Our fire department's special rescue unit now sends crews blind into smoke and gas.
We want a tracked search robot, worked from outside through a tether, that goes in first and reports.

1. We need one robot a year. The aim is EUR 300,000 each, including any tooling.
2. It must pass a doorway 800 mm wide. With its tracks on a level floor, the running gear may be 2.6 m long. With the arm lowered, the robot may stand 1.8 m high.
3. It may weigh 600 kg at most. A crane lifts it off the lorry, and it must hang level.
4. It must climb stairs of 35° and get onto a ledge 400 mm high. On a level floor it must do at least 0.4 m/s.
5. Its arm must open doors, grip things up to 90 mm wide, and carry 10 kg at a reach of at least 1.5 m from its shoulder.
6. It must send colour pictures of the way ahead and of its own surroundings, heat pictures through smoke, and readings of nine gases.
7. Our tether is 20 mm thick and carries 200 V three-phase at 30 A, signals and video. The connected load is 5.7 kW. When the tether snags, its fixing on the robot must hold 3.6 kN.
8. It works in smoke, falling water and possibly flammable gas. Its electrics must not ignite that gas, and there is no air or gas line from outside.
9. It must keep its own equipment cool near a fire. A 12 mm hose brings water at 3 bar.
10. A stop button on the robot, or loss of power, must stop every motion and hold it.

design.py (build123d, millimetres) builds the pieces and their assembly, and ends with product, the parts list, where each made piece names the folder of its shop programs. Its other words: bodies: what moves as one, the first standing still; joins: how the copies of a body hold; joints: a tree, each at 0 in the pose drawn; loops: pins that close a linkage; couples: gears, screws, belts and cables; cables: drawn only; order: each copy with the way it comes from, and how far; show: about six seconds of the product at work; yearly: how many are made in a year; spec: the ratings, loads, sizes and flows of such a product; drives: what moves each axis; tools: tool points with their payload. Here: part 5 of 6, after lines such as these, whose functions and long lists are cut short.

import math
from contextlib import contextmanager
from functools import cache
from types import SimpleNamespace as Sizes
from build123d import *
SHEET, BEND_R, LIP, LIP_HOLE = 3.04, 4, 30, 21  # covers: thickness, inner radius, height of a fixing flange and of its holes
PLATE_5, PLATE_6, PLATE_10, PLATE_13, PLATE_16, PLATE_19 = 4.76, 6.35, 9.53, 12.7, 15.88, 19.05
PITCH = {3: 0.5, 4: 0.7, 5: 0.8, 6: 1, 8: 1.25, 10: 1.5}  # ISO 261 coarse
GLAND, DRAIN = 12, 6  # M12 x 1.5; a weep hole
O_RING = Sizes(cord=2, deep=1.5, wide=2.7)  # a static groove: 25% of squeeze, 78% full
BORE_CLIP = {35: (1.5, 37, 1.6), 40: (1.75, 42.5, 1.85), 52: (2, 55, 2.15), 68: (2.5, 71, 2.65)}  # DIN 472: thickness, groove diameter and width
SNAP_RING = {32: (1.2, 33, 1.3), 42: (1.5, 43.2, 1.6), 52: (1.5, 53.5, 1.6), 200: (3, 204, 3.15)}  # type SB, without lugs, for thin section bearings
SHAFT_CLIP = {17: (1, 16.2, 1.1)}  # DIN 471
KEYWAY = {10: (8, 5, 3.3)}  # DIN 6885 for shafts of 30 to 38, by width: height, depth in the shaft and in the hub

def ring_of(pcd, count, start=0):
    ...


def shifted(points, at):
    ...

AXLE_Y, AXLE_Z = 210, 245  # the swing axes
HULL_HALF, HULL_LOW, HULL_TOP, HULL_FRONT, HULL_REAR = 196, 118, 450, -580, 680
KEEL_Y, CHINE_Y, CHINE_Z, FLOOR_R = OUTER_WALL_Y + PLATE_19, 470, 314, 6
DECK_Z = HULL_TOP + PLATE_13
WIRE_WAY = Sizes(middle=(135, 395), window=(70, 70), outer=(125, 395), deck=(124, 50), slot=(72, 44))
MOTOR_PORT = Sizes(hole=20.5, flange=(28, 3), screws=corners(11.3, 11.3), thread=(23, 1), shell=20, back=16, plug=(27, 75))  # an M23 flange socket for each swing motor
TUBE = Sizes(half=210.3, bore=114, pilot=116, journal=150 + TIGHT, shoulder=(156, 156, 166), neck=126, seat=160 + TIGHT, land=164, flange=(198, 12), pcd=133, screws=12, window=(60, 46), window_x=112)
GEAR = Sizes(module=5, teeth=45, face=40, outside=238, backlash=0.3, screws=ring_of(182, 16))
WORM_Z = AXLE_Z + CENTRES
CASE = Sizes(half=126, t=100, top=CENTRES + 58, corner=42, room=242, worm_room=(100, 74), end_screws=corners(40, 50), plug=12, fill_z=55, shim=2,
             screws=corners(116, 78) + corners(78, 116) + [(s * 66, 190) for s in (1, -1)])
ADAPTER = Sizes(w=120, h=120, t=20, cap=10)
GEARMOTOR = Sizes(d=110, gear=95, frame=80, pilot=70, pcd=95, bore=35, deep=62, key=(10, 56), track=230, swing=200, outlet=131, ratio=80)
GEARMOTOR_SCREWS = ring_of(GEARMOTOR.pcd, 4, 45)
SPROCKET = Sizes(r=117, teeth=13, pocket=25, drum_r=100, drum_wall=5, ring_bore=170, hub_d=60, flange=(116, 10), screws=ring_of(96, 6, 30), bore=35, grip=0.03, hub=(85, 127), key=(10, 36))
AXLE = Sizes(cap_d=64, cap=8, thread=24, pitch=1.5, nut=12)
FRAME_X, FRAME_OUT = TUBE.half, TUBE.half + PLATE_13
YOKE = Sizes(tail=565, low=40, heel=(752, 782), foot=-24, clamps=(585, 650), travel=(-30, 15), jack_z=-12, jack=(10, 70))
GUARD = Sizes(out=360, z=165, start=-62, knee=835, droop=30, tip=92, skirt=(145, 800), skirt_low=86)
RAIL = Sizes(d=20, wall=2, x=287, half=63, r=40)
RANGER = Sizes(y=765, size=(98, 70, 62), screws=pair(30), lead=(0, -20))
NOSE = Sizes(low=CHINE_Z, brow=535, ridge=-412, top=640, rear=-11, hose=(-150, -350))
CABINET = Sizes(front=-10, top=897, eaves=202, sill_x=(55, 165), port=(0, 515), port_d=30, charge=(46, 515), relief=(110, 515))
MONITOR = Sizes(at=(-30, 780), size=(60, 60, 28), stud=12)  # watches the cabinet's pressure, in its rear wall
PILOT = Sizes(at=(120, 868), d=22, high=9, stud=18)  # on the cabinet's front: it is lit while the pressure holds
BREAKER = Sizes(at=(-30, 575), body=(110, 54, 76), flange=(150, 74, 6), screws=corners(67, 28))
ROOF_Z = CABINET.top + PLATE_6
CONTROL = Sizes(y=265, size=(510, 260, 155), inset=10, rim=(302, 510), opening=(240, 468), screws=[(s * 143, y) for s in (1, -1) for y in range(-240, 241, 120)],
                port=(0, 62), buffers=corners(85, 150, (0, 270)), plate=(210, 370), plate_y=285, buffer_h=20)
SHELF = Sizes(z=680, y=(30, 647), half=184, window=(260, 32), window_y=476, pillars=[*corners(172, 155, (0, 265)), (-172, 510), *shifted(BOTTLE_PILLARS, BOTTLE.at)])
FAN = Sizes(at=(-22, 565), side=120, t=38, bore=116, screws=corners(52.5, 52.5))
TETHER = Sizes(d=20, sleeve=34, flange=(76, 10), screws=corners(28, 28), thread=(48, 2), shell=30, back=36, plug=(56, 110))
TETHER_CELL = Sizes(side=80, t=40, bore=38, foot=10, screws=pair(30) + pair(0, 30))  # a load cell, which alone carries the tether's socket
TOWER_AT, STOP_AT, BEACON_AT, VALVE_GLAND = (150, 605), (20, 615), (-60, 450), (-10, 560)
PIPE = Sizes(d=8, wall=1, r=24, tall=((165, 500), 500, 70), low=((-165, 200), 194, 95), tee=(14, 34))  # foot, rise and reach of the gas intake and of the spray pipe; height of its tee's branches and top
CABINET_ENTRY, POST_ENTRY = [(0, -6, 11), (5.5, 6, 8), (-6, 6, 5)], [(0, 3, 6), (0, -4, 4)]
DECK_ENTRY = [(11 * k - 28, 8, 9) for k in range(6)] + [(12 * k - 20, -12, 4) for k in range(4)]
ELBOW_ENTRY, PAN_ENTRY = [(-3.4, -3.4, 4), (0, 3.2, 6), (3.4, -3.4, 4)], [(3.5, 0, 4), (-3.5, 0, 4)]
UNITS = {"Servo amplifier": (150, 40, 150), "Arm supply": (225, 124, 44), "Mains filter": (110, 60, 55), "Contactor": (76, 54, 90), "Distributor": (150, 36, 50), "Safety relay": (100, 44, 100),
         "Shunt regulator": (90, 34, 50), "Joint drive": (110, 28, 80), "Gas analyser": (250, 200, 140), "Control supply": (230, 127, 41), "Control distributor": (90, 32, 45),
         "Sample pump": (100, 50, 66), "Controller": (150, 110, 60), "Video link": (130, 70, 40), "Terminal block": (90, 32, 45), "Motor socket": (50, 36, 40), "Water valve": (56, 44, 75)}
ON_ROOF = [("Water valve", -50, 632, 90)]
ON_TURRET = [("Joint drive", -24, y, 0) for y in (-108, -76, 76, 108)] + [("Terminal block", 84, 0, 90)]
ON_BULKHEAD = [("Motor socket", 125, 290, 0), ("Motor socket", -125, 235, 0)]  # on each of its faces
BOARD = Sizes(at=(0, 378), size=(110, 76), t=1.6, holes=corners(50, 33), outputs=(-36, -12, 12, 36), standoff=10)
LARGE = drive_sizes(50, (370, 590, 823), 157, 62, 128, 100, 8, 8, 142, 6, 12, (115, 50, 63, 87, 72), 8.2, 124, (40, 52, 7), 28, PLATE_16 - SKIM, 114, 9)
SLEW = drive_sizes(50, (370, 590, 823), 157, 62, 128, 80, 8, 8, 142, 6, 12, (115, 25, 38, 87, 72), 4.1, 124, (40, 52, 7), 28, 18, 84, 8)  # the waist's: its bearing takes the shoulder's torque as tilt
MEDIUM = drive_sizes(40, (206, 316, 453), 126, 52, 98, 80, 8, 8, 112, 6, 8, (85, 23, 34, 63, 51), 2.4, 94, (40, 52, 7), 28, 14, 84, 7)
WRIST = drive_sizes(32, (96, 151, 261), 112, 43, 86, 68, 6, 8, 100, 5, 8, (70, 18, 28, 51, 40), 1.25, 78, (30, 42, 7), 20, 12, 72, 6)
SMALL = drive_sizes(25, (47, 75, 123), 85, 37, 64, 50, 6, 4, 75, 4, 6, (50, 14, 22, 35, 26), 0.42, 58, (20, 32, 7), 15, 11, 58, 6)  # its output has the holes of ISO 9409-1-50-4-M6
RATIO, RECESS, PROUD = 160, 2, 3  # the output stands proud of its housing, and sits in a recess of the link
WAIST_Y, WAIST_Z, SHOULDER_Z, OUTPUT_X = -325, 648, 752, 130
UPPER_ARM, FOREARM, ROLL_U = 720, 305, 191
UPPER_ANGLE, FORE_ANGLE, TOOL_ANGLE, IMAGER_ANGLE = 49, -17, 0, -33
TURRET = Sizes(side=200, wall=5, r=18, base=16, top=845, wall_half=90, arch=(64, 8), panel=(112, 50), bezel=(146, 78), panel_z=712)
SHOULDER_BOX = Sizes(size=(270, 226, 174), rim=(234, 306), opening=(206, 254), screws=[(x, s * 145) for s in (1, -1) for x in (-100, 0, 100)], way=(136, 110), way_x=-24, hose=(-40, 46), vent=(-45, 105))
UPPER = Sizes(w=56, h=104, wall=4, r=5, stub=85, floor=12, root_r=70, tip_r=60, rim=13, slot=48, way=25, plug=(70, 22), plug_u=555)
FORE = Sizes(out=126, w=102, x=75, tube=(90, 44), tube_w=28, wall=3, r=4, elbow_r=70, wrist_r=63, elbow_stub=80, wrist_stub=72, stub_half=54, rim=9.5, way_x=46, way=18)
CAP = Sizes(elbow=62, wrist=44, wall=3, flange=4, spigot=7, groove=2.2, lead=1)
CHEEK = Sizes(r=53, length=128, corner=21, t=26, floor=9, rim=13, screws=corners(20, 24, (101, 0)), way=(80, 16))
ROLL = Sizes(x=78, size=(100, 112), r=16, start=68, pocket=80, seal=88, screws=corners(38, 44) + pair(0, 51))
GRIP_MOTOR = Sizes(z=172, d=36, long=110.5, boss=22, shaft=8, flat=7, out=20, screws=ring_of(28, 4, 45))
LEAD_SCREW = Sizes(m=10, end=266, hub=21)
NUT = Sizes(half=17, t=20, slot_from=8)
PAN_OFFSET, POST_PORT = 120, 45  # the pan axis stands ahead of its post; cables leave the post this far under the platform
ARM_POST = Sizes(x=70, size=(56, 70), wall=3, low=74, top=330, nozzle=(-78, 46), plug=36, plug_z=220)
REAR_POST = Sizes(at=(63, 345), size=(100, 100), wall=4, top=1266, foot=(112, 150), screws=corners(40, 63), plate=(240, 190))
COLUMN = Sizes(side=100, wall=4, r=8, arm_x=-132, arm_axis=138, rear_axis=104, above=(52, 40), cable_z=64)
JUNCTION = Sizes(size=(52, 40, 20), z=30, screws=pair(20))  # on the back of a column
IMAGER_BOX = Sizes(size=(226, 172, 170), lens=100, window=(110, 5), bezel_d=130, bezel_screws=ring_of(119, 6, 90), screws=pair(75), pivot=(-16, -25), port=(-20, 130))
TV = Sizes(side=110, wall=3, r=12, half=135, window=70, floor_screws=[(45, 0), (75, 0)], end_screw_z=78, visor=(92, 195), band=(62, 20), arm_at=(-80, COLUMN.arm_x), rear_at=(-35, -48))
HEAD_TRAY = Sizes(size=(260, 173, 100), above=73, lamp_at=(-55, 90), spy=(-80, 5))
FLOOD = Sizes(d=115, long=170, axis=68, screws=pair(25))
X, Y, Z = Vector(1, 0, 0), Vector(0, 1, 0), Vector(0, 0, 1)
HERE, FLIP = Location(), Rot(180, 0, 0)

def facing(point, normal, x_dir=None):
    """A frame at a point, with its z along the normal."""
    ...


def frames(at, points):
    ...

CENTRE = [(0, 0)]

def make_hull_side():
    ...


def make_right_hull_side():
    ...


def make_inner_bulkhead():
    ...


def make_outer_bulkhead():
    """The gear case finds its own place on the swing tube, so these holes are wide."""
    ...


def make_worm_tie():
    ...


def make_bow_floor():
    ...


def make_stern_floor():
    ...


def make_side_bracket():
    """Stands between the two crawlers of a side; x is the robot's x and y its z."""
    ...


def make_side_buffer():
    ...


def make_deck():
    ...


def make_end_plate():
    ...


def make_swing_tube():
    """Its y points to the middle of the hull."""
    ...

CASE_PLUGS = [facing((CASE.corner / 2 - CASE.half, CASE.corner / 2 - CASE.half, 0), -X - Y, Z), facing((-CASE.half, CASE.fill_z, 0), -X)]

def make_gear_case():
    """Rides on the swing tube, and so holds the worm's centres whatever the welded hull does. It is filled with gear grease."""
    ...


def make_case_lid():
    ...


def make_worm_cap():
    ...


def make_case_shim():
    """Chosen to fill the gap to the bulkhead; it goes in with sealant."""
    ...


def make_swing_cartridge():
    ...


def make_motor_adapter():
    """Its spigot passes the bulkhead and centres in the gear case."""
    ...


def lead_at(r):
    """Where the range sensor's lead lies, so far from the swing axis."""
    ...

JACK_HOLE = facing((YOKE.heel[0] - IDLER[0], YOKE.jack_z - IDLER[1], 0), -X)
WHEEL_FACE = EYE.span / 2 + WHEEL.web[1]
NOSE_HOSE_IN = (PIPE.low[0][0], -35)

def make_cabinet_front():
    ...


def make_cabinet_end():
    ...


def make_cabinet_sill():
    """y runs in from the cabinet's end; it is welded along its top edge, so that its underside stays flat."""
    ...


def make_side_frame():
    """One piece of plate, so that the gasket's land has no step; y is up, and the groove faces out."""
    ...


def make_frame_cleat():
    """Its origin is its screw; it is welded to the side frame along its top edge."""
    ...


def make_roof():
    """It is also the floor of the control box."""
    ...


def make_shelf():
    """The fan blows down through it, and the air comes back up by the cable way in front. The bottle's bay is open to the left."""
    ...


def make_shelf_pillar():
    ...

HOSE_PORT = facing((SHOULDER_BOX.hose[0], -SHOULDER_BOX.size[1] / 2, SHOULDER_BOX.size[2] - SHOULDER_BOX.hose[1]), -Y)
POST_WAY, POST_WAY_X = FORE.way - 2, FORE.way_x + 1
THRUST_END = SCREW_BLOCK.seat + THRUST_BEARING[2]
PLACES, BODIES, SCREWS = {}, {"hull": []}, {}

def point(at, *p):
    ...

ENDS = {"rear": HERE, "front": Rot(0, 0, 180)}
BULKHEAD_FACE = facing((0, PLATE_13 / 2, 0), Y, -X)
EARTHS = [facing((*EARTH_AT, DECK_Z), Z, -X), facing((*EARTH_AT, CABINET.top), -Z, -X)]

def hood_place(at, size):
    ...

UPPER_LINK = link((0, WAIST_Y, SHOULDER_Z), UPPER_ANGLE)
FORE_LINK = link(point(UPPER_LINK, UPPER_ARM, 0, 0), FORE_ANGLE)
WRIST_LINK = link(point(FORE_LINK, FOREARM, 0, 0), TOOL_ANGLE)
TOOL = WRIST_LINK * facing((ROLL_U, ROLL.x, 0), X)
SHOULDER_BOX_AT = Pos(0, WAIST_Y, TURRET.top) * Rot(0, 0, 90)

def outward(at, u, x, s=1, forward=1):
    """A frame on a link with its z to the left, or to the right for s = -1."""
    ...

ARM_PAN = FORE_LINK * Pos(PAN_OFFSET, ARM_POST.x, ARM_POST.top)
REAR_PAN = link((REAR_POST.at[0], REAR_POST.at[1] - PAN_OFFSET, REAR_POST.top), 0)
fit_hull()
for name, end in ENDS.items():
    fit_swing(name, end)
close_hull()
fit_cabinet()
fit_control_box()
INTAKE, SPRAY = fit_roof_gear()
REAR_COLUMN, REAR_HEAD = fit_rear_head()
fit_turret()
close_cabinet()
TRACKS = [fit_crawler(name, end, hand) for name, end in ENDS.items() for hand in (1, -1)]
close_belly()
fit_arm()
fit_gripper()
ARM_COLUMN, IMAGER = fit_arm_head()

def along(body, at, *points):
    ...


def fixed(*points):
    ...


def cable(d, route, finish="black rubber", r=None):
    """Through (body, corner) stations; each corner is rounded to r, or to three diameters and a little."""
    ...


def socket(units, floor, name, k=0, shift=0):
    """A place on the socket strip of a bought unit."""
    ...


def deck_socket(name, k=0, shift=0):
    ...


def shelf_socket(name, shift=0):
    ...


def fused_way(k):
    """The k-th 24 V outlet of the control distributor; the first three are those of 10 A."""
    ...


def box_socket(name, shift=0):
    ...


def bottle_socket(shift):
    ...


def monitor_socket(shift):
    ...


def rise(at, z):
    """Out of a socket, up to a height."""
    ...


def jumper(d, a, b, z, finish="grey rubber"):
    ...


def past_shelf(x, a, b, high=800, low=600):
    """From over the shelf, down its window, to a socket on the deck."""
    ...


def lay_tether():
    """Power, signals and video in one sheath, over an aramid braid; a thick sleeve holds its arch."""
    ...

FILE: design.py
def lay_supply():
    """The 30 A run is 4 x 4 mm2, 13 across; behind a 10 A fuse it is 4 x 1.5 mm2, 8 across. A 24 V lead is 2 x 1 mm2, 5 across, or 2 x 0.5, 4 across."""
    breaker = lambda shift: Vector(BREAKER.at[0] + shift, HULL_REAR - 45, BREAKER.at[1] + BREAKER.body[1] / 2)
    jumper(13, deck_socket("Terminal block", 0, 20), breaker(-40), 655)
    jumper(13, breaker(45), deck_socket("Mains filter", 0, 26), 655)
    jumper(13, deck_socket("Mains filter", 0, -26), deck_socket("Contactor", 0, -15), 610)
    jumper(13, deck_socket("Contactor", 0, 15), deck_socket("Contactor", 1, -10), 610)
    jumper(13, deck_socket("Contactor", 1, 15), deck_socket("Distributor", 0, 36), 610)
    for at, shift in zip(EARTHS, (-6, 4)):  # the covers are bonded to deck and roof by their screws, on bare seats
        lug = point(at, 14, 0, 6)
        over = [(-88, 505, 560)] if lug[2] < 570 else [(-110, 500, 560), (-110, SHELF.window_y + 6, 640), (-110, SHELF.window_y + 6, 720), (*lug[:2], 800)]
        cable(4, fixed(*rise(deck_socket("Terminal block", 0, shift), 550), *over, *[(*lug[:2], 560)] * (lug[2] < 570), lug), "#9bb81e rubber")
    for k in range(6):
        jumper(8, deck_socket("Distributor", 0, 9 * k - 40), deck_socket("Servo amplifier", k, 9 * k - 40), 650)
    for k in range(5):
        jumper(4, deck_socket("Servo amplifier", k + 1, 14), deck_socket("Servo amplifier", k, 21), 635, "green rubber")
    jumper(8, deck_socket("Distributor", 0, 18), deck_socket("Arm supply", 0, 60), 555)
    jumper(10, deck_socket("Arm supply", 0, 40), deck_socket("Terminal block", 1, -9), 560)
    jumper(7, deck_socket("Terminal block", 1, 0), deck_socket("Joint drive", 0, -25), 590)
    jumper(7, deck_socket("Terminal block", 1, 8), deck_socket("Shunt regulator", 0, 15), 560)
    jumper(4, deck_socket("Servo amplifier", 5, 41), deck_socket("Terminal block", 1, 14), 645, "green rubber")
    cable(8, past_shelf(-20, shelf_socket("Control supply", -55), deck_socket("Mains filter", 0, 0), 810, 630), "grey rubber")
    jumper(10, shelf_socket("Control supply", 62), shelf_socket("Control distributor", 21), 765, "red rubber")
    cable(5, past_shelf(70, fused_way(0), deck_socket("Terminal block", 1, 19)), "red rubber")
    jumper(5, fused_way(6), shelf_socket("Gas analyser", -20), 865)
    jumper(5, fused_way(3), shelf_socket("Sample pump", 0), 790)
    jumper(4, fused_way(4), Vector(FAN.at[0] - 30, FAN.at[1] - FAN.side / 2 + 3, SHELF.z + PLATE_6 + FAN.t), 780, "red rubber")


def lay_stop_circuit():
    """Both contacts of the stop button go to the safety relay, which works and watches the two contactors; so do the pressure monitor's and the gas alarm's."""
    relay, contacts = lambda shift: deck_socket("Safety relay", 0, shift), Vector(*STOP_AT, CABINET.top - 46)
    cable(4, past_shelf(-68, fused_way(5), relay(26), 770, 645), "red rubber")
    cable(6, past_shelf(-78, contacts, relay(17), 800, 645), "yellow rubber")
    for k in range(2):
        jumper(5, relay(-24 + 32 * k), deck_socket("Contactor", k, -20 * k), 590 + 40 * k, "yellow rubber")
    route = fixed(*rise(relay(-5), 645), (-100, SHELF.window_y, 645), (-100, SHELF.window_y, ROOF_Z - 45), *into_control_box(13, box_socket("Controller", 18)))
    cable(4, route, "yellow rubber")
    cable(5, past_shelf(-44, fused_way(1), deck_socket("Contactor", 0, -5), 825, 630), "red rubber")
    jumper(5, deck_socket("Contactor", 0, 5), deck_socket("Contactor", 1, 0), 635, "red rubber")
    jumper(5, deck_socket("Contactor", 1, 5), deck_socket("Terminal block", 1, 24), 580, "red rubber")
    cable(4, past_shelf(-88, monitor_socket(-15), relay(1), 840, 655), "yellow rubber")
    cable(4, past_shelf(-56, shelf_socket("Gas analyser", -60), relay(-14), 850, 620), "yellow rubber")


def under_port(k):
    """The k-th place in the roof's port: twelve round five round one."""
    return (*shifted(ring_of(30, 12) + ring_of(14, 5) + CENTRE, CONTROL.port)[k], ROOF_Z - 45)


def into_control_box(k, end):
    return [under_port(k), (*under_port(k)[:2], ROOF_Z + 128), *rise(end, ROOF_Z + 128)[::-1]]


def lay_controls():
    board, valve = Vector(*BOARD.at, ROOF_Z + CONTROL.buffer_h + PLATE_6 + BOARD.standoff + 12), socket(ON_ROOF, ROOF_Z, "Water valve", 0, -10)
    cable(5, fixed(*rise(fused_way(2), ROOF_Z - 45), *into_control_box(1, box_socket("Controller", 42))), "red rubber")
    cable(5, fixed(*rise(shelf_socket("Gas analyser", 5), ROOF_Z - 45), *into_control_box(2, box_socket("Controller", 10))), "grey rubber")
    cable(4, fixed(*rise(deck_socket("Servo amplifier", 0, 14), 645), (-54, 42, 680), (-25, 42, 780), *into_control_box(7, box_socket("Controller", -42))), "green rubber")
    for k, x, shift, end in ((5, 95, -16, box_socket("Video link", -30)), (14, 105, 26, box_socket("Terminal block", 22))):  # the arm's video; the stopped 24 V
        cable(5, fixed(*rise(deck_socket("Terminal block", 1, shift), 620), (x, SHELF.window_y, 620), (x, SHELF.window_y, ROOF_Z - 45), *into_control_box(k, end)), "grey rubber" if k == 5 else "red rubber")
    cable(4, fixed((*TOWER_AT, ROOF_Z), (*TOWER_AT, ROOF_Z - 20), (TOWER_AT[0] - 30, 450, ROOF_Z - 20), *into_control_box(0, board + Vector(BOARD.outputs[3], -28))), "grey rubber")
    cable(4, fixed(*rise(valve, valve.Z + 25), (*VALVE_GLAND, valve.Z + 25), (*VALVE_GLAND, ROOF_Z - 45), *into_control_box(3, board + Vector(BOARD.outputs[2], -28))), "grey rubber")
    cable(4, fixed(*rise(bottle_socket(0), ROOF_Z - 25), (-20, 200, ROOF_Z - 45), *into_control_box(4, board + Vector(BOARD.outputs[1], -28))), "grey rubber")
    cable(4, fixed(*rise(bottle_socket(10), ROOF_Z - 35), (10, 200, ROOF_Z - 45), *into_control_box(15, box_socket("Controller", 4))), "grey rubber")
    cable(4, fixed(*rise(monitor_socket(0), ROOF_Z - 45), *into_control_box(16, box_socket("Controller", -36))), "grey rubber")
    cable(4, fixed(*rise(monitor_socket(15), PILOT.at[1]), (PILOT.at[0], 90, PILOT.at[1]), (PILOT.at[0], CABINET.front + PILOT.stud, PILOT.at[1])), "grey rubber")
    cable(4, fixed((*BEACON_AT, ROOF_Z + CONTROL.size[2]), (*BEACON_AT, ROOF_Z + 100), *rise(board + Vector(BOARD.outputs[0], -28), ROOF_Z + 100)[::-1]), "grey rubber")
    jumper(5, box_socket("Controller", 26), board + Vector(35, 28), ROOF_Z + 115, "red rubber")
    jumper(5, box_socket("Controller", -2), board + Vector(-27, 28), ROOF_Z + 120)
    jumper(5, box_socket("Controller", -8), box_socket("Video link", -8), ROOF_Z + 122)
    jumper(4, box_socket("Controller", 34), box_socket("Terminal block", -20), ROOF_Z + 108, "green rubber")
    jumper(5, box_socket("Video link", 30), box_socket("Terminal block", -10), ROOF_Z + 95)


def lay_hoses():
    """Nitrogen ends open in the control box, and leaves by the relief valve; gas is drawn in at the tall pipe and leaves at the stern.

    Water comes by the hose that trails on the floor, and stays outside the cabinet on its way to the low pipe and to the imager.
    """
    (x, y), (rear_x, rear_z) = PIPE.tall[0], CABINET.charge
    cable(6, fixed(*rise(bottle_socket(-20), ROOF_Z - 30), (-50, 200, ROOF_Z - 45), under_port(6), (*under_port(6)[:2], ROOF_Z + 40)), "blue rubber")
    cable(6, fixed(*rise(bottle_socket(20), 868), (rear_x, 660, 868), (rear_x, 660, 620), (rear_x, 640, 580), (rear_x, 640, rear_z), (rear_x, HULL_REAR - 14, rear_z)), "stainless steel")
    cable(6, fixed(*rise(shelf_socket("Sample pump", 22), 838), (x, y, 838), (x, y, CABINET.top - 10)), "blue rubber")
    jumper(6, shelf_socket("Sample pump", -22), shelf_socket("Gas analyser", -45), 872, "blue rubber")
    cable(6, fixed(*rise(shelf_socket("Gas analyser", 30), 876), (40, 500, 876), (38, 660, 830), (38, 660, 555), (0, 625, CABINET.port[1]), (0, HULL_REAR + 4, CABINET.port[1])), "blue rubber")
    (x, y), level, inlet = PIPE.low[0], ROOF_Z + PIPE.tee[0], socket(ON_ROOF, ROOF_Z, "Water valve", 0, 8)
    cable(12, fixed((900, 1330, 6), (500, 1330, 6), (inlet.X, 1280, 6), *rise(inlet, ROOF_Z + 220)[::-1]), r=40)
    cable(8, fixed((inlet.X, inlet.Y - 36, level), (inlet.X, 535, level), (x, 535, level), (x, y + 20, level)), "blue rubber")
    low, turn = (*NOSE.hose, NOSE.top - 10), NOSE.top - 45
    cable(4, fixed((x, y - 20, level), (x, NOSE_HOSE_IN[1], level), (*NOSE_HOSE_IN, turn), (*NOSE.hose, turn), low))
    x, y, z = (hood_place(SHOULDER_BOX_AT, SHOULDER_BOX.size) * HOSE_PORT).position
    cable(10, fixed(low, (*NOSE.hose, NOSE.top + 75), (-270, y, 780)) + along("turret", HERE, (-215, y, z), (x + 10, y, z)), r=50)  # sleeved, with slack for the waist
    u, w = ARM_POST.nozzle
    route = along("turret", HERE, (x + 10, y, z)) + up_the_arm(6, z) + up_the_post(0)  # one length, without a joint
    cable(4, route + along("forearm", ARM_PAN, (-5.2 - PAN_OFFSET, PAN_ENTRY[0][0], -POST_PORT), (u, PAN_ENTRY[0][0], -POST_PORT), (u, w, -POST_PORT), (u, w, -10)), "blue rubber")


def lay_hull():
    """Motor cables and sensor leads go down the deck's slot. A track motor's own lead hangs in a loop from its tube's window to a socket on the inner bulkhead.

    A swing motor's own lead plugs into the outer bulkhead, behind the end plate. The cables from all six sockets to the amplifiers stay in the hull.
    """
    (slot_x, slot_y), (way_x, way_z), outlet = WIRE_WAY.deck, WIRE_WAY.outer, KEEL_Y + ADAPTER.t + GEARMOTOR.outlet
    motors_y, sensors_y, plug = slot_y + DECK_ENTRY[0][1], slot_y + DECK_ENTRY[-1][1], KEEL_Y + MOTOR_PORT.plug[1]
    for e, (name, end) in enumerate(ENDS.items()):
        swing, face = f"{name} swing", end * BULKHEAD_FACE
        for k, unit in enumerate([*ON_BULKHEAD, None]):
            n = 3 * e + k
            down, level = slot_x + DECK_ENTRY[n][0], 366 - 10 * n
            route = fixed(*rise(deck_socket("Servo amplifier", n, 31), 664), (down, motors_y, 664))
            if unit:
                _, x, z, _ = unit
                box_x, side = point(face, x, 0, 0)[0], -math.copysign(1, x)
                over = [(30, motors_y, level), (box_x / 4, -24, level)] if e else []
                route += fixed((down, motors_y, level), *over) + along("hull", face, (x, z + 60, 18), (x, z + 18, 18))
                lead = along(swing, end, (side * TUBE.window_x, AXLE_Y - GEARMOTOR.frame / 2 - 4, AXLE_Z), (side * TUBE.window_x, AXLE_Y - 100, AXLE_Z))
                cable(9, lead + along("hull", end, (side * 85, 70, 150), (side * 165, 110, 150)) + along("hull", face, (x, z, 95), (x, z, UNITS["Motor socket"][2])), "orange rubber")
            else:
                over = [(down, motors_y, level), (-way_x, motors_y, level), (-way_x, motors_y, way_z)] if e else [(down, motors_y, way_z)]
                route += fixed(*over) + along("hull", end, (way_x, 200, way_z), (way_x, KEEL_Y - MOTOR_PORT.back, way_z))
                loop = [(GEARMOTOR.frame / 2 + 4, outlet, WORM_Z), (80, outlet, WORM_Z), (80, outlet + 60, WORM_Z), (150, outlet + 60, way_z), (150, plug + 60, way_z), (way_x, plug + 20, way_z), (way_x, plug, way_z)]
                cable(9, along("hull", end, *loop), "orange rubber")
            cable(9, route, "orange rubber")
        for k, hand in enumerate((-1, 1) if e else (1, -1)):  # a sensor's lead gets its plug after it is threaded
            n, lead, x, r = 2 * e + k, RANGER.y + RANGER.lead[1], hand * (FRAME_X + PLATE_13 / 2), TUBE.pcd / 2
            route = along(swing, end * Pos(0, AXLE_Y, AXLE_Z), (hand * RAIL.x, lead, GUARD.z + SHEET), (hand * RAIL.x, lead, GUARD.z - 15), (x, lead - 80, GUARD.z - 8), (x, -20, GUARD.z - 8),
                          (x, *lead_at(125)), (x, *lead_at(r)), (hand * 142, *lead_at(r)), (hand * 142, *lead_at(110)))
            route += along("hull", end, (hand * 155, 290, 340), (hand * 155, 290, 415), (hand * 155, 25, 415))
            side, down = point(end, hand * 155, 0, 0)[0], slot_x + DECK_ENTRY[6 + n][0]
            route += fixed(*[(side, sensors_y, 415)] * e, (side, sensors_y, 372), (down, sensors_y, 372), (down, sensors_y, 740), *into_control_box(8 + n, box_socket("Controller", -30 + 7 * n)))
            cable(4, route)


def drive_leads(j, at, body):
    """Where a drive's cable ends, beside the motor's lead hole; the brake's and the encoder's cables branch off there."""
    for z in (j.back + 8, j.end - 4):
        cable(4, along(body, at, (j.can / 2 + 2.5, 4, 5 - j.room), (j.can / 2 + 3.5, 4, -j.back - 1), (j.brake_d / 2 + 2, 4, -z)), "grey rubber")
    return along(body, at, (j.can / 2 + 4, 0, 5 - j.room))


def turret_socket(name, k, shift):
    return socket(ON_TURRET, TURRET.top + PLATE_6, name, k, shift)


def lay_turret():
    at, motor_z, floor = Pos(0, WAIST_Y), WAIST_Z - SLEW.room + 5, DECK_Z + 6
    trunk, motor, signals = [fixed((x + 75, 40, CABINET.port[1] + z), (x, 28, CABINET.port[1] + z), (x, -50, CABINET.port[1] + z)) for x, z, _ in CABINET_ENTRY]
    route = fixed(*rise(deck_socket("Terminal block", 1, -22), 590), (72, 90, 590)) + trunk + fixed((0, -150, floor), (0, WAIST_Y, floor), (0, WAIST_Y, 560))
    cable(11, route + along("turret", at, (0, 0, 600), (0, 0, 683), (-82, -30, 683), (-82, -30, 985), *rise(turret_socket("Terminal block", 0, -8), 985)[::-1]))
    cable(8, fixed(*rise(deck_socket("Joint drive", 0, 20), 605), (60, 90, 605)) + motor + fixed((0, -200, motor_z), (0, WAIST_Y + SLEW.can / 2, motor_z)), "orange rubber")
    route = fixed((-12, -150, floor), (-12, WAIST_Y + 34, floor), (-12, WAIST_Y + 34, WAIST_Z - SLEW.end))
    cable(5, fixed(*rise(deck_socket("Joint drive", 0, 7), 615), (32, 90, 615)) + signals + route, "orange rubber")
    for k, shift in enumerate((-25, -17.5, 17.5, 25)):
        cable(7, along("turret", at, *rise(turret_socket("Terminal block", 0, shift), 965), *rise(turret_socket("Joint drive", k, -16), 965)[::-1]), "red rubber")
    drive_leads(LARGE, facing((OUTPUT_X, WAIST_Y, SHOULDER_Z), X, Z), "turret")
    x = OUTPUT_X - LARGE.room + 5
    cable(9, along("turret", at, *rise(turret_socket("Joint drive", 1, 28), 975), (x, 0, 975), (x, 0, SHOULDER_Z + LARGE.can / 2)), "orange rubber")
    route = [*rise(turret_socket("Joint drive", 1, -28), 955), (-65, -45, 955), (-65, -45, 825), (-60, -76, 790), (0, -73, TURRET.panel_z), (0, -TURRET.side / 2, TURRET.panel_z)]
    cable(4, along("turret", at, *route), "grey rubber")


def bundle(k, turn=0):
    """The k-th place in the bore of a hollow joint: six cables round the water hose."""
    return (ring_of(15, 6, turn) + CENTRE)[k]


def up_the_arm(k, z):
    """From the height z in the shoulder box, through the hollow shoulder and elbow into the elbow's cap."""
    (a, b), (c, e), (f, g), run = bundle(k), bundle(k, UPPER_ANGLE), bundle(k, FORE_ANGLE - UPPER_ANGLE), OUTPUT_X - RECESS + UPPER.w / 2 + 5
    route = along("turret", Pos(0, WAIST_Y), (e - 71, -c, z), (e - 71, -c, SHOULDER_Z + e), (0, -c, SHOULDER_Z + e))
    route += along("upper arm", UPPER_LINK, (a, 110, b), (a, run - a, b), (UPPER_ARM - a, run - a, b), (UPPER_ARM - a, 110, b))
    return route + along("forearm", FORE_LINK, (-f, 20, g), (-f, CAP_X, g))


CAP_X = FORE.out - FORE.w - CAP.elbow + 9


def up_the_post(k):
    """From the elbow's cap through the k-th hole of the seal under the post."""
    u, x, d = ELBOW_ENTRY[k]
    w = 50 if d > 4 else 53
    return along("forearm", FORE_LINK, (1.5 * u, CAP_X, w), (u, POST_WAY_X + x, w), (u, POST_WAY_X + x, 120), (1.5 * u, ARM_POST.x, 200))

def lay_arm():
    elbow, wrist, way = outward(FORE_LINK, 0, OUTPUT_X), outward(FORE_LINK, FOREARM, OUTPUT_X, 1, -1), FORE.way_x
    plugs = [("Joint drive", 2, 28), ("Terminal block", 0, 4), ("Joint drive", 3, 28), ("Joint drive", 0, 28), ("Joint drive", 2, 12), ("Terminal block", 0, 12)]
    from_plug = lambda k: along("turret", Pos(0, WAIST_Y), *rise(turret_socket(*plugs[k]), 1000)) + up_the_arm(k, 1000)
    cable(7, from_plug(2) + along("forearm", FORE_LINK, (52, CAP_X, 0)) + drive_leads(MEDIUM, elbow, "forearm"), "orange rubber")
    cable(6, from_plug(3) + along("forearm", FORE_LINK, (46, CAP_X, 25), (46, way, 25), (FOREARM - 48, way, 25)) + drive_leads(WRIST, wrist, "forearm"), "orange rubber")
    drive_leads(SMALL, TOOL, "wrist")
    for k, d, w in ((4, 6, 2.2), (0, 4, -3.2)):
        back, far, turn = FORE.out - FORE.w - CAP.wrist + 7, OUTPUT_X - RECESS + CHEEK.t - 5, FOREARM - 38
        route = from_plug(k) + along("forearm", FORE_LINK, (46, CAP_X, w - 25), (46, way, w - 25), (turn, way, w - 25), (turn, back, w - 25), (FOREARM, back, w), (FOREARM, 40, w))
        route += along("wrist", WRIST_LINK, (0, 110, w), (0, far, w), (CHEEK.way[0], far, w))
        if k:
            route += along("wrist", WRIST_LINK, (CHEEK.way[0], ROLL.x + SMALL.can / 2 + 3.5, w), (ROLL_U - SMALL.room + 5, ROLL.x + SMALL.can / 2 + 3.5, w))
        else:
            route += along("wrist", WRIST_LINK, (CHEEK.way[0], ROLL.x + 36, w), (ROLL.start + 3, ROLL.x + 25, w), (ROLL.start + 3, ROLL.x, 0), (110, ROLL.x, 0)) + along("hand", TOOL, (0, 0, -10), (0, 0, GRIP_MOTOR.z - GRIP_MOTOR.long))
        cable(d, route, "orange rubber")
    route = from_plug(1) + up_the_post(1) + along("forearm", ARM_PAN, (-PAN_OFFSET, 0, -POST_PORT), (-PAN_OFFSET - 70, 0, -POST_PORT))
    cable(6, route + head_loop("forearm", "arm column", ARM_PAN, ARM_COLUMN, reach=135, sag=75))  # longer, as this column swings round the pan axis
    cable(4, from_plug(5) + up_the_post(2) + pan_lead("forearm", ARM_PAN))
    tilt_lead("arm column", ARM_COLUMN)
    port = (IMAGER_BOX.size[0] / 2, *IMAGER_BOX.port)
    cable(5, out_of_column("arm column", ARM_COLUMN, 8) + along("arm column", ARM_COLUMN, (-190, 60, 60)) + along("arm head", IMAGER, (port[0] + 70, *port[1:]), (port[0] - 26, *port[1:])), r=35)
    camera = ARM_COLUMN * Pos(TV.arm_at[0], TV.arm_at[1] - COLUMN.arm_x, COLUMN.arm_axis + COLUMN.above[0])
    cable(5, out_of_column("arm column", ARM_COLUMN, -8) + into_camera("arm column", camera), r=25)


JUNCTION_X, JUNCTION_TOP = -(COLUMN.side + JUNCTION.size[2]) / 2, JUNCTION.z + JUNCTION.size[1] / 2


def head_loop(post_body, column_body, pan, column_foot, reach=110, sag=20):
    """A slack loop from the back of the post to the junction box on the column."""
    return (along(post_body, pan, (-PAN_OFFSET - reach, -110, -sag))
            + along(column_body, column_foot, (-150, -70, JUNCTION.z + 20), (JUNCTION_X, -70, JUNCTION.z), (JUNCTION_X, -JUNCTION.size[0] / 2, JUNCTION.z)))


def pan_lead(body, pan):
    return along(body, pan, (5.2 - PAN_OFFSET, PAN_ENTRY[1][0], -POST_PORT), (-50, PAN_ENTRY[1][0], -POST_PORT), (-45, -60, -47), (-15, -60, -47))


def tilt_lead(body, column_foot):
    cable(4, along(body, column_foot, (JUNCTION_X, 0, JUNCTION_TOP), (JUNCTION_X, 0, COLUMN.cable_z), (-15, 0, COLUMN.cable_z)), "grey rubber")


def out_of_column(body, column_foot, y):
    return along(body, column_foot, (JUNCTION_X - JUNCTION.size[2] / 2, y, JUNCTION.z), (-120, y, JUNCTION.z))


def into_camera(body, camera, behind=52):
    return along(body, camera, (-TV.half - behind, 0, -30), (-TV.half - behind, 0, TV.side / 2), (-65, 0, TV.side / 2))


def lay_rear_head():
    (x, y), hole = REAR_POST.at, REAR_POST.top - POST_PORT
    head, pan = [y + shift for _, shift, _ in POST_ENTRY]
    route = fixed(*rise(box_socket("Terminal block", 12), ROOF_Z + 105), (x, head, ROOF_Z + 115), (x, head, hole), (x, y + 95, hole))
    cable(6, route + head_loop("hull", "rear column", REAR_PAN, REAR_COLUMN))
    cable(4, fixed(*rise(box_socket("Terminal block", 2), ROOF_Z + 100), (x, pan, ROOF_Z + 100), (x, pan, ROOF_Z + 200)) + pan_lead("hull", REAR_PAN))
    tilt_lead("rear column", REAR_COLUMN)
    loop = along("rear column", REAR_COLUMN, (-220, -30, 40)) + into_camera("rear head", REAR_HEAD * Pos(*TV.rear_at), 75)  # with slack for the camera looking right down
    cable(5, out_of_column("rear column", REAR_COLUMN, -8) + loop, r=35)
    lamp = REAR_HEAD * Pos(*HEAD_TRAY.lamp_at, PLATE_6 + FLOOD.axis)
    cable(5, out_of_column("rear column", REAR_COLUMN, 8) + along("rear column", REAR_COLUMN, (-190, 50, 50)) + along("rear head", lamp, (-FLOOD.long / 2 - 45, 0, -90), (-FLOOD.long / 2 - 45, 0, 0), (-FLOOD.long / 2, 0, 0)), r=25)
    spy = HEAD_TRAY.spy
    cable(3, along("rear column", REAR_COLUMN, (JUNCTION_X, -18, JUNCTION_TOP), (JUNCTION_X, -18, 90), (JUNCTION_X, spy[0], 120)) + along("rear head", REAR_HEAD, (20, spy[0], -20), (70, spy[0], -55), (100, spy[0], -55)))


lay_tether()
lay_supply()
lay_stop_circuit()
lay_controls()
lay_hoses()
lay_hull()
lay_turret()
lay_arm()
lay_rear_head()


# ---------------------------------------------------------------- what the pieces are made of, and what is bought
RED, WHITE, BLACK, YELLOW, BARE = "#d8180f paint", "#f2f1ec paint", "#17171a paint", "#e6c618 paint", "aluminium"
PLATE, BAR, EXTRUDED, SHAFTING = "aluminium 5052-H32", "aluminium 6061-T6", "aluminium 6063-T6", "alloy steel 42CrMo4"
MADE = {
    (PLATE, RED): "Hull side, Right hull side, Inner bulkhead, Outer bulkhead, Worm tie, Bow floor, Stern floor, Side bracket, Deck, Belly cover, End plate, Left guard, Right guard, Nose skin, Nose cheek, Cabinet front, "
                  "Cabinet end, Cabinet sill, Cabinet side, Roof, Side frame, Frame cleat, Control rim, Control hood, Control end, Hatch, Post plate, Tether foot, Tether cap, Rear post foot, Rear platform, Rear turntable",
    (EXTRUDED, RED): "Tether post, Rear post, Rear column",
    (BAR, RED): "Swing cartridge",
    (PLATE, WHITE): "Leg pad, Jack lug, Sprocket disc, Sprocket ring, Hub cap, Turret wall, Panel bezel, Shoulder tray, Shoulder rim, Shoulder hood, Shoulder front, Shoulder back, Upper arm cover, "
                    "Cheek cover, Roll cover, Arm platform, Column cap, Imager tray, Imager hood, Lens shade, Camera front, Camera back, Camera visor, Head tray, Lamp arm",
    ("aluminium 7075-T6", WHITE): "Frame plate",
    (EXTRUDED, WHITE): "Left beam, Right beam, Sprocket drum, Guard rail, Cross rail, Turret shell, Upper arm tube, Forearm tube, Arm post, Arm column, Camera tube",
    (BAR, WHITE): "Side buffer, Wheel leg, Idler yoke, Road wheel, Idler, Guide ring, Turret base, Shoulder block, Upper elbow block, Elbow block, Wrist block, Elbow cap, Wrist cap, Wrist cheek, "
                  "Roll housing, Tool cone, Lens bezel",
    (PLATE, BLACK): "Gripper cheek, Gripper cover, Arm turntable",
    (BAR, YELLOW): "Finger",
    (BAR, "black anodised aluminium"): "Palm, Screw block",
    (BAR, "anodised aluminium"): "Swivel block",
    (PLATE, BARE): "Shelf, Chassis plate, Pedestal foot, Case shim",
    (BAR, BARE): "Gear case, Case lid, Worm cap, Motor adapter, Spindle, Nut bar, Shelf pillar, Pedestal, Large motor housing, Waist motor housing, Medium motor housing, Wrist motor housing, "
                 "Small motor housing, Large liner, Waist liner, Medium liner, Wrist liner, Small liner",
    (SHAFTING, "steel"): "Drive shaft, Large rotor shaft, Waist rotor shaft, Medium rotor shaft, Wrist rotor shaft, Small rotor shaft",  # shut in, and greased or oiled
    (SHAFTING, "zinc steel"): "Swing tube",
    (SHAFTING, BLACK): "Wheel axle",
    ("steel C45", WHITE): "Sprocket hub",
    ("steel C45", BLACK): "Jaw crank, Jaw link",
    ("steel C45", "zinc steel"): "Swivel shaft, Wheel spacer",
    ("stainless steel 420", "stainless steel"): "Lead screw",
    ("phosphor bronze", "bronze"): "Grip nut",
    ("stainless steel 304", "stainless steel"): "Tall pipe, Low pipe",
    ("rubber NBR", "black rubber"): "Belly gasket, Control gasket, Hatch gasket, Shoulder gasket, Drive seal, Window gasket, Finger pad, Camera band",
    ("foam", "black rubber"): "Side gasket",  # closed-cell EPDM
    ("FR4", "green"): "Valve board",
}
PIECES = {name: {"folder": name.lower().replace(" ", "_"), "material": material, "finish": finish} for (material, finish), names in MADE.items() for name in names.split(", ")}


def threads(m, at, points, depth, male=False, pitch=None):
    return [{"male": male, "d": m, "pitch": pitch or PITCH[m], "from": point(p, 0, 0, 0), "to": point(p, 0, 0, -depth)} for p in frames(at, points)]


def buy(sold_as, material, finish, grams, **more):
    """grams: the weight of each of its parts, by name; the other words hold for the first."""
    for k, (name, weight) in enumerate(grams.items()):
        PIECES[name] = {"bought": sold_as, "material": material, "finish": finish, "grams": weight, **(more if k == 0 else {})}


def buy_bearing(name, sold_as, grams):
    buy(sold_as, "bearing steel", "ground steel", {f"{name} inner ring": round(0.35 * grams), f"{name} outer ring": round(0.65 * grams)})


PIECES |= SCREWS
PIECES |= {name: {"bought": sold_as} for name, sold_as in {
    "Washer M10": "ISO7089 M10", "Lock nut M10": "ISO4032 M10", "Clinch nut": "CLINCH M5", "Cartridge O-ring": "ORING 202x2.5", "Pin 8x55": "ISO2338 8x55", "Pin 8x45": "ISO2338 8x45", "Pin 6x45": "ISO2338 6x45"}.items()}
buy_bearing("Wheel bearing", "sealed ball bearing 6205-2RS, 25 x 52 x 15", 130)
buy_bearing("Swivel bearing", "sealed ball bearing 6003-2RS, 17 x 35 x 10", 40)
PIECES |= {f"O-ring {bore}": {"bought": f"ORING {bore}x{O_RING.cord}", "material": "silicone"} for bore in (118, 104, 98, 86)}  # 50 Shore, so that the thin covers close on them
buy("endless silicone seal, 2 mm round cord, 490 long, 50 Shore", "silicone", "black rubber", {"Cheek O-ring": 2})
buy_bearing("Swing bearing", "thin section bearing 150 x 190 x 20, radial, 61 kN", 1150)
buy_bearing("Case bearing", "sealed ball bearing 61832-2RS, 160 x 200 x 20, radial, 49 kN", 1250)
# Worm and rim come from a gear cutter, as a matched set.
buy("worm wheel rim, module 5, 45 teeth, right hand, throated and hobbed for a worm of 60, face 40, bore 164, centrifugally cast CuSn12Ni", "phosphor bronze", "bronze", {"Worm wheel": 6200},
    threads=threads(10, GEAR.face / 2, GEAR.screws, 22))
buy("worm shaft, module 5, single start, right hand, pitch diameter 60, case hardened and ground, journals 40, keyed end 35", "alloy steel 16MnCr5", "ground steel", {"Worm": 4600})
buy("screw plug DIN908 M12x1.5, steel, hexagon socket 6", "steel", "zinc steel", {"Screw plug": 13}, threads=threads(CASE.plug, 0, CENTRE, 12, True, 1.5))
buy("hardened dowel pin 10 m6 x 28, steel, ISO 8734", "steel", "ground steel", {"Dowel": 17})
buy_bearing("Spindle bearing", "sealed ball bearing 6008-2RS, 40 x 68 x 15", 190)
buy_bearing("Rotor bearing", "thin section bearing 40 x 52 x 7, radial, 3.4 kN", 32)
buy_bearing("Wrist rotor bearing", "thin section bearing 30 x 42 x 7, radial, 2.9 kN", 26)
buy_bearing("Small rotor bearing", "thin section bearing 20 x 32 x 7, radial, 2.3 kN", 18)
buy_bearing("Thrust bearing", "double row angular contact ball bearing 3203-2RS, 17 x 40 x 17.5", 96)
buy("single-row taper roller bearing 30208 J, 40 x 80 x 19.75", "bearing steel", "ground steel", {"Taper bearing cone": 280, "Taper bearing cup": 150})
buy("all-metal self-locking nut M24 x 1.5, low, 36 across flats", "steel", "zinc steel", {"Axle nut": 58}, threads=threads(AXLE.thread, AXLE.nut, CENTRE, AXLE.nut, pitch=AXLE.pitch))
buy("laminated shim ring 70 x 79.8 x 1, peels in steps of 0.05", "steel", "steel", {"Worm shim": 9})
buy("laminated shim ring 178 x 189.8 x 1, peels in steps of 0.05", "steel", "steel", {"Swing shim": 27})
buy("single wire seal for a 7 mm cavity and a 4 mm lead", "silicone", "black rubber", {"Lead seal": 0.3})
buy("single wire seal for a 12 mm cavity and a 4 mm lead, IP67", "silicone", "black rubber", {"Cone seal": 1})
buy("multiple wire seal for a 16 mm cavity, leads of 6, 4 and 4, IP67", "silicone", "black rubber", {"Elbow seal": 1.5})
buy("ring terminal M5, 6 mm2, with toothed washer", "copper", "tin", {"Earth lug": 2})
buy("rotary shaft seal 150 x 180 x 13, type A, nbr", "rubber", "black rubber", {"Swing seal": 190})
for kind, table, weights in (("bore circlip DIN 472", BORE_CLIP, (3.5, 5, 9, 19)), ("shaft circlip DIN 471", SHAFT_CLIP, (0.8,))):
    for (d, (thick, groove, width)), grams in zip(table.items(), weights):
        buy(f"{kind}, {d} x {thick}, for a groove of {groove} x {width}", "spring steel", "blackened spring steel", {f"Circlip {d}": grams}, flexible=True)
for (d, (thick, groove, width)), grams in zip(SNAP_RING.items(), (1.7, 3.3, 4.2, 90)):
    buy(f"bore snap ring SB {d}, {thick} thick, for a groove of {groove} x {width}", "spring steel", "blackened spring steel", {f"Snap ring {d}": grams}, flexible=True)
for (w, length), grams in ((GEARMOTOR.key, 34), (SPROCKET.key, 21)):
    buy(f"round-ended parallel key to DIN 6885, {w} x {KEYWAY[w][0]} x {length}", "steel C45", "steel", {f"Key {w}x{length}": grams})
TRACK = "endless rubber track 132 wide, 41 pitches of 58.8, with unbroken cords, and a steel rod moulded into each cleat, whose two horns are the cores of the drive lugs"
buy(TRACK, "rubber", "black rubber", {"Track": 7050})
buy(TRACK, "stainless steel 304", "stainless steel", {"Track pin": 76})
for name, watts, lead, grams in (("Track", 750, 1, 8000), ("Swing", 600, 0.3, 7100)):
    buy(f"servo gear motor 200 V {watts} W, planetary gearbox {GEARMOTOR.ratio} to 1, hollow output 35, spring brake, absolute encoder, {lead} m lead with M23 plug, IP67", "steel", "dark grey paint",
        {f"{name} gearmotor": grams, f"{name} gearmotor output": 700}, threads=threads(8, 0, GEARMOTOR_SCREWS, 16))
for size, j, tilt, hold, (case, output, generator), (stator, rotor), brake in (
        ("Large", LARGE, 759, 7, (3400, 1400, 900), (1550, 480), 820), ("Waist", SLEW, 759, 2.5, (3400, 1400, 900), (830, 240), 420), ("Medium", MEDIUM, 450, 2.5, (1900, 750, 500), (420, 130), 420),
        ("Wrist", WRIST, 313, 1.4, (1350, 550, 350), (260, 80), 290), ("Small", SMALL, 156, 0.5, (700, 270, 150), (105, 30), 170)):
    buy(f"strain wave reducer, flat hollow unit {j.frame}, {RATIO} to 1, {j.ratings[0]} N m at 2000 rpm, {j.ratings[1]} mean, {j.ratings[2]} peak, crossed roller output bearing for {tilt} N m of tilt, "
        f"output holes on {j.out_pcd}, input on its own bearings, sealed", "steel", "steel",
        {f"{size} reducer output": output, f"{size} reducer": case, f"{size} wave generator": generator}, threads=threads(j.out_m, 0, j.outputs, 16))
    PIECES[f"{size} wave generator"]["threads"] = threads(3, Pos(0, 0, -j.length) * FLIP, j.hub_screws, 8)
    buy(f"frameless servo motor kit {j.motor[0]} x {j.motor[1]}, 48 V, {j.motor_torque} N m, bore {j.motor[4]}, potted, with Hall sensors", "steel", "copper", {f"{size} stator": stator, f"{size} rotor": rotor})
    buy(f"hollow spring-applied brake {hold} N m, 24 V, bore {j.bearing[0] - 2}", "steel", "blackened steel", {f"{size} brake": brake, f"{size} brake disc": round(brake / 5)})
    buy(f"hollow absolute encoder, 19 bit, multi-turn, 5 V, bore {j.bearing[0] - 2}", "aluminium", "black plastic", {f"{size} encoder": round(brake / 6), f"{size} encoder ring": round(brake / 14)})
buy("36 mm planetary gear motor with encoder, 24 V 25 W, 60 rpm, 3 N m, IP65", "steel", "zinc steel", {"Grip motor": 420, "Grip motor shaft": 12}, threads=threads(3, 0, GRIP_MOTOR.screws, 7))
buy("spur and worm gear motor 24 V 15 W, 5 rpm, 10 N m, self-locking, encoder and bus driver built in, IP65, hollow D bore 10", "aluminium", "aluminium", {"Swivel gearmotor": 520, "Swivel gearmotor hub": 40})
for name, sold_as, material, finish, grams in (
        ("Servo amplifier", "servo amplifier 200 V 750 W, 4.6 A, 13.8 A peak, cooled through its base, braking resistor, brake output", "aluminium", "grey plastic", 1100),
        ("Arm supply", "enclosed power supply 200 V to 48 V, 21 A, 1000 W, fused, current limited", "aluminium", "aluminium", 1950),
        ("Control supply", "enclosed power supply 200 V to 24 V, 21 A, 500 W, fused, current limited", "aluminium", "aluminium", 1300),
        ("Control distributor", "fused distributor 24 V 32 A, three ways of 10 A and four of 3 A", "pa6", "grey plastic", 150),
        ("Mains filter", "three-phase mains filter 250 V 30 A, with a second outlet fused at 6 A", "steel", "zinc steel", 800),
        ("Contactor", "contactor, 4 poles, 32 A, coil 24 V, mirror contact", "pa6", "grey plastic", 600),
        ("Safety relay", "safety relay 24 V 2 W, two channels, monitored reset, feedback loop, status output", "pa6", "yellow plastic", 250),
        ("Distributor", "fused distributor 200 V 32 A, seven three-phase ways of 10 A, with earth", "pa6", "grey plastic", 450),
        ("Shunt regulator", "shunt regulator for a 48 V rail, clamps at 54 V, 150 W mean, 1000 W peak, with its resistor, cooled through its base", "aluminium", "aluminium", 320),
        ("Terminal block", "plug-in terminal block 250 V 32 A, with earth, fused 48 V and 24 V, bus and coaxial poles", "pa6", "grey plastic", 180),
        ("Motor socket", "M23 hybrid socket in a surface housing, 250 V 20 A, IP67", "aluminium", "aluminium", 110),
        ("Joint drive", "servo drive 48 V 10 A, 25 A peak, limited to its motor's current, brake output, one 24 V motor channel", "aluminium", "black plastic", 260),
        ("Water valve", "solenoid water valve 24 V 8 W, 10 bar, IP67, with strainer and breakaway hose coupling", "brass", "black plastic", 520),
        ("Gas analyser", "nine-gas analyser 24 V 30 W, serial output, two alarm contacts", "steel", "grey paint", 6500), ("Sample pump", "gas sampling pump 24 V 6 W with filter", "pa6", "black plastic", 450),
        ("Controller", "motion controller 24 V 15 W, 16 axes, field bus, fused 24 V outlets", "aluminium", "aluminium", 900),
        ("Video link", "video and data multiplexer 24 V 8 W, 4 cameras, one coaxial line, switched 24 V outlets", "aluminium", "aluminium", 380)):
    buy(sold_as, material, finish, {name: grams})
buy("nitrogen bottle 4 l, 196 bar, with shut-off valve, regulator, 24 V solenoid valve 60 l/min, contents transmitter and quick couplings", "steel", "grey paint", {"Nitrogen bottle": 7400})
buy("quick-release band clip 20 x 0.8, 470 long, with toggle and safety catch", "stainless steel 304", "stainless steel", {"Bottle strap": 110}, flexible=True)
buy("differential pressure monitor 24 V 1 W, 0 to 10 mbar, 4 to 20 mA, two contacts that open under 1 mbar, lamp output, vented stud M12 x 1.5 with seal", "aluminium", "aluminium", {"Pressure monitor": 160},
    threads=threads(GLAND, MONITOR.stud, CENTRE, MONITOR.stud + SHEET, True, 1.5))
buy("M23 hybrid flange socket, 250 V 20 A, keyed, with gasket, IP67", "brass", "nickel", {"Flange socket": 60},
    threads=threads(MOTOR_PORT.thread[0], MOTOR_PORT.shell, CENTRE, MOTOR_PORT.shell - 6, True, MOTOR_PORT.thread[1]))
buy("M23 hybrid plug, 250 V 20 A, IP67, as it comes on a swing gearmotor's lead", "brass", "nickel", {"Motor plug": 110},
    threads=threads(MOTOR_PORT.thread[0], MOTOR_PORT.shell, CENTRE, MOTOR_PORT.shell - 8, pitch=MOTOR_PORT.thread[1]))
buy("earth leakage circuit breaker, 3 poles, 200 V 30 A, 30 mA, in a flush housing with gasket and hinged clear lid, IP67", "polycarbonate", "white plastic", {"Breaker": 620})
buy("axial fan 24 V 6 W, 120 square, 38 deep, ribbed corners, 185 m3/h", "pa6", "black plastic", {"Fan": 300})
buy("ultrasonic range sensor 24 V, 0.2 to 5 m, IP67", "aluminium", RED, {"Range sensor": 380}, threads=threads(5, FLIP, RANGER.screws, 10))
buy("rubber buffer mount 20 x 20 M6, hexagon base, stud 18 mm and tapped hole", "steel", "black rubber", {"Buffer mount": 17}, threads=threads(6, 0, CENTRE, 18, True) + threads(6, CONTROL.buffer_h, CENTRE, 8))
buy("hexagon standoff M3 x 10, male and female", "brass", "brass", {"Standoff": 2}, threads=threads(3, 0, CENTRE, 6, True) + threads(3, BOARD.standoff, CENTRE, 6))
buy("signal tower 24 V 10 W, red and blue, IP65", "polycarbonate", "#c4140f plastic", {"Tower base": 420, "Tower blue lamp": 150, "Tower red lamp": 170})
buy("rotating beacon 24 V 10 W, amber, IP65", "polycarbonate", "#c4140f plastic", {"Beacon base": 220, "Beacon dome": 80})
buy("mushroom emergency stop switch 22 mm, latching, with screw-on contact block, 2 NC", "pa6", "red plastic", {"Stop button": 28, "Stop contacts": 32}, threads=threads(22, -0.5, CENTRE, PLATE_6 + 39.5, True, 1.5))
PIECES["Stop contacts"]["threads"] = threads(22, -PLATE_6, CENTRE, 42, pitch=1.5)
buy("hollow load cell, 80 square, 40 high, bore 38, two axes of 4 kN across its bore, for 400 N m of tilt, 24 V 1 W, two outputs of 4 to 20 mA, IP68", "stainless steel 420", "stainless steel", {"Tether cell": 1400},
    threads=threads(8, TETHER_CELL.t, TETHER.screws, 18))
buy("flange socket for a tether, keyed, 3 x 32 A 250 V, leading earth, coaxial and signal contacts, M48 x 2, with gasket, IP68", "aluminium", "black anodised aluminium", {"Tether socket": 330},
    threads=threads(TETHER.thread[0], TETHER.shell, CENTRE, TETHER.shell - TETHER.flange[1], True, TETHER.thread[1]))
buy("tether plug with screw coupling M48 x 2 and potted strain termination for a 20 mm aramid braided cable, 5 kN working, 20 kN breaking, IP68", "aluminium", "black anodised aluminium", {"Tether plug": 480},
    threads=threads(TETHER.thread[0], TETHER.shell, CENTRE, TETHER.shell - TETHER.flange[1] - 2, pitch=TETHER.thread[1]))
buy("bulkhead charging valve for nitrogen, 200 bar, M12 x 1.5, with seal and dust cap", "stainless steel 316", "stainless steel", {"Charge valve": 48}, threads=threads(GLAND, 0, CENTRE, 14, True, 1.5))
buy("LED pilot lamp 24 V 0.5 W, white, M12 x 1.5, with seal, IP67", "pc", "white plastic", {"Pilot lamp": 9}, threads=threads(GLAND, -SHEET, CENTRE, PILOT.stud - SHEET, True, 1.5))
buy("thin nut M12 x 1.5, 17 across flats", "stainless steel 316", "stainless steel", {"Valve nut": 5}, threads=threads(GLAND, 5, CENTRE, 5, pitch=1.5))
buy("snap-in relief valve for a 30 mm hole, opens at 5 mbar, IP67", "rubber", "black rubber", {"Relief valve": 12}, flexible=True)
buy("snap-in membrane breather for a 30 mm hole, IP67", "rubber", "black rubber", {"Breather": 12}, flexible=True)
buy("tee on a closed stud M12 x 1.5, compression end for tube 8, push-in ends for hoses 8 and 4", "stainless steel 316", "stainless steel", {"Pipe tee": 75}, threads=threads(GLAND, 0, CENTRE, PLATE_6, True, 1.5))
buy("screw-in membrane breather M12 x 1.5, IP67", "nylon", "black plastic", {"Hull breather": 3}, threads=threads(GLAND, 0, CENTRE, 10, True, 1.5))
buy("cable gland M12 x 1.5, cable 3 to 6.5 mm, IP68", "nylon", "black plastic", {"Camera gland": 4}, threads=threads(GLAND, 0, CENTRE, 8, True, 1.5))
buy("bulkhead compression fitting M12 x 1.5, tube 8", "stainless steel 316", "stainless steel", {"Pipe fitting": 32}, threads=threads(GLAND, 0, CENTRE, PLATE_6 + 10, True, 1.5))
buy("full cone spray nozzle 0.5 l/min, compression end for tube 8", "brass", "brass", {"Spray nozzle": 22})
buy("wide cone spray nozzle 0.5 l/min, M12 x 1.5, push-in for hose 4", "brass", "brass", {"Imager nozzle": 24}, threads=threads(GLAND, 0, CENTRE, PLATE_10, True, 1.5))
buy("sintered gas intake filter, compression end for tube 8", "stainless steel 316", "stainless steel", {"Intake filter": 20})
buy("rubber sleeve grommet for a 44 mm hole, 44 x 38, 6 mm panel", "rubber", "black rubber", {"Port grommet": 6}, flexible=True)
buy("split sealing grommet for a slot of 72 x 44, six cables of 9 and four of 4, 13 mm panel, IP66", "rubber", "black rubber", {"Deck grommet": 52}, flexible=True)
buy("split sealing grommet for a 30 mm hole, cables of 11, 8 and 5, 3 mm panel, IP66", "rubber", "black rubber", {"Cabinet grommet": 5}, flexible=True)
buy("split sealing grommet for a 20 mm hole, cables of 6 and 4, 9 mm panel, IP66", "rubber", "black rubber", {"Post grommet": 5}, flexible=True)
buy("sealing grommet for a 20 mm hole, 20 x 10, 3 mm panel, IP66", "rubber", "black rubber", {"Hose grommet": 3}, flexible=True)
for name, cables in (("Line", "a hose of 4"), ("Imager", "a cable of 5"), ("Head", "a cable of 6"), ("Pan", "two lines of 4")):
    buy(f"split sealing grommet for a 20 mm hole, {cables}, 3 mm panel, IP66", "rubber", "black rubber", {f"{name} grommet": 3}, flexible=True)
buy("oval blanking plug for a slot of 70 x 22, 4 mm panel", "rubber", "black rubber", {"Oval plug": 14}, flexible=True)
buy("blanking plug for a 36 mm hole, 3 mm panel", "rubber", "black rubber", {"Round plug": 9}, flexible=True)
for wall in (4, 5):
    buy(f"rubber grommet for a 20 mm hole, 20 x 15, {wall} mm panel", "rubber", "black rubber", {f"Grommet 20x{wall}": 2}, flexible=True)
buy("rubber grommet for a 30 mm hole, 30 x 6, 3 mm panel", "rubber", "black rubber", {"Exhaust grommet": 6}, flexible=True)
buy("status display 24 V 2 W, 110 x 48, self-adhesive, IP65", "polycarbonate", "#1a2140 plastic", {"Status panel": 45})
buy("thermal imaging camera 24 V 20 W, 8 to 12 micron, IP65", "aluminium", "dark grey paint", {"Thermal imager": 2400}, threads=threads(5, Pos(0, 0, SHEET) * FLIP, IMAGER_BOX.screws, 10))
buy("germanium window 110 x 5, hard carbon coated", "glass", "#2b1f1c plastic", {"Imager window": 250})
buy("colour television camera 24 V 6 W with zoom lens, IP65", "aluminium", "black plastic", {"Television camera": 750}, threads=threads(5, Pos(0, 0, TV.wall) * FLIP, TV.floor_screws, 10))
buy("tempered glass disc 70 x 5", "glass", "#14161c plastic", {"Camera window": 48})
buy("floodlight 24 V 70 W, IP66", "aluminium", WHITE, {"Floodlight": 950, "Floodlight lens": 110}, threads=threads(6, FLIP, FLOOD.screws, 12))
buy("sealed junction box 52 x 20 x 40, six keyed M8 sockets, 24 V 6 A, IP67", "pa6", "black plastic", {"Junction box": 45})
buy("miniature wide-angle camera 24 V 2 W, IP67", "aluminium", "black plastic", {"Spy camera": 45})
for name, finish in (("Tower blue lamp", "#18246e plastic"), ("Beacon dome", "#f08a18 plastic"), ("Floodlight lens", "#101218 plastic"), ("Stop contacts", "grey plastic")):
    PIECES[name]["finish"] = finish
PIECES["Camera back"]["threads"] = threads(GLAND, PLATE_13, CENTRE, PLATE_13, pitch=1.5)
PIECES["Wheel axle"]["threads"] = threads(AXLE.thread, 3 - WHEEL_FACE, CENTRE, AXLE.nut + 6, True, AXLE.pitch)
PIECES["Idler yoke"]["threads"] = threads(YOKE.jack[0], JACK_HOLE, CENTRE, YOKE.heel[1] - YOKE.heel[0])
PIECES["Gear case"]["threads"] = [thread for at in CASE_PLUGS for thread in threads(CASE.plug, at, CENTRE, 20, pitch=1.5)]
PIECES["Lead screw"]["threads"] = threads(LEAD_SCREW.m, LEAD_SCREW.end - GRIP_MOTOR.z, CENTRE, LEAD_SCREW.end - GRIP_MOTOR.z - THRUST_END - 8, True)
PIECES["Grip nut"]["threads"] = threads(LEAD_SCREW.m, NUT.t / 2, CENTRE, NUT.t)


def copies(name, shape):
    return [at * shape for at in PLACES[name]]


if __name__ == "__main__":
    assembly = Compound(children=[
        *copies("Hull side", make_hull_side()),  # Hull side
        *copies("Right hull side", make_right_hull_side()),  # Right hull side
        *copies("Inner bulkhead", make_inner_bulkhead()),  # Inner bulkhead
        *copies("Outer bulkhead", make_outer_bulkhead()),  # Outer bulkhead
        *copies("Stern floor", make_stern_floor()),  # Stern floor
        *copies("Bow floor", make_bow_floor()),  # Bow floor
        *copies("Worm tie", make_worm_tie()),  # Worm tie
        *copies("Side bracket", make_side_bracket()),  # Side bracket
        *copies("Side buffer", make_side_buffer()),  # Side buffer
        *copies("Gear case", make_gear_case()),  # Gear case
        *copies("Worm cap", make_worm_cap()),  # Worm cap
        *copies("Case lid", make_case_lid()),  # Case lid
        *copies("Swing tube", make_swing_tube()),  # Swing tube
        *copies("Swing cartridge", make_swing_cartridge()),  # Swing cartridge
        *copies("Case shim", make_case_shim()),  # Case shim
        *copies("Motor adapter", make_motor_adapter()),  # Motor adapter
        *copies("Deck", make_deck()),  # Deck
        *copies("Shelf pillar", make_shelf_pillar()),  # Shelf pillar
        *copies("End plate", make_end_plate()),  # End plate
        *copies("Shelf", make_shelf()),  # Shelf
        *copies("Roof", make_roof()),  # Roof
        *copies("Cabinet front", make_cabinet_front()),  # Cabinet front
        *copies("Cabinet sill", make_cabinet_sill()),  # Cabinet sill
        *copies("Cabinet end", make_cabinet_end()),  # Cabinet end
        *copies("Side frame", make_side_frame()),  # Side frame
        *copies("Frame cleat", make_frame_cleat()),  # Frame cleat
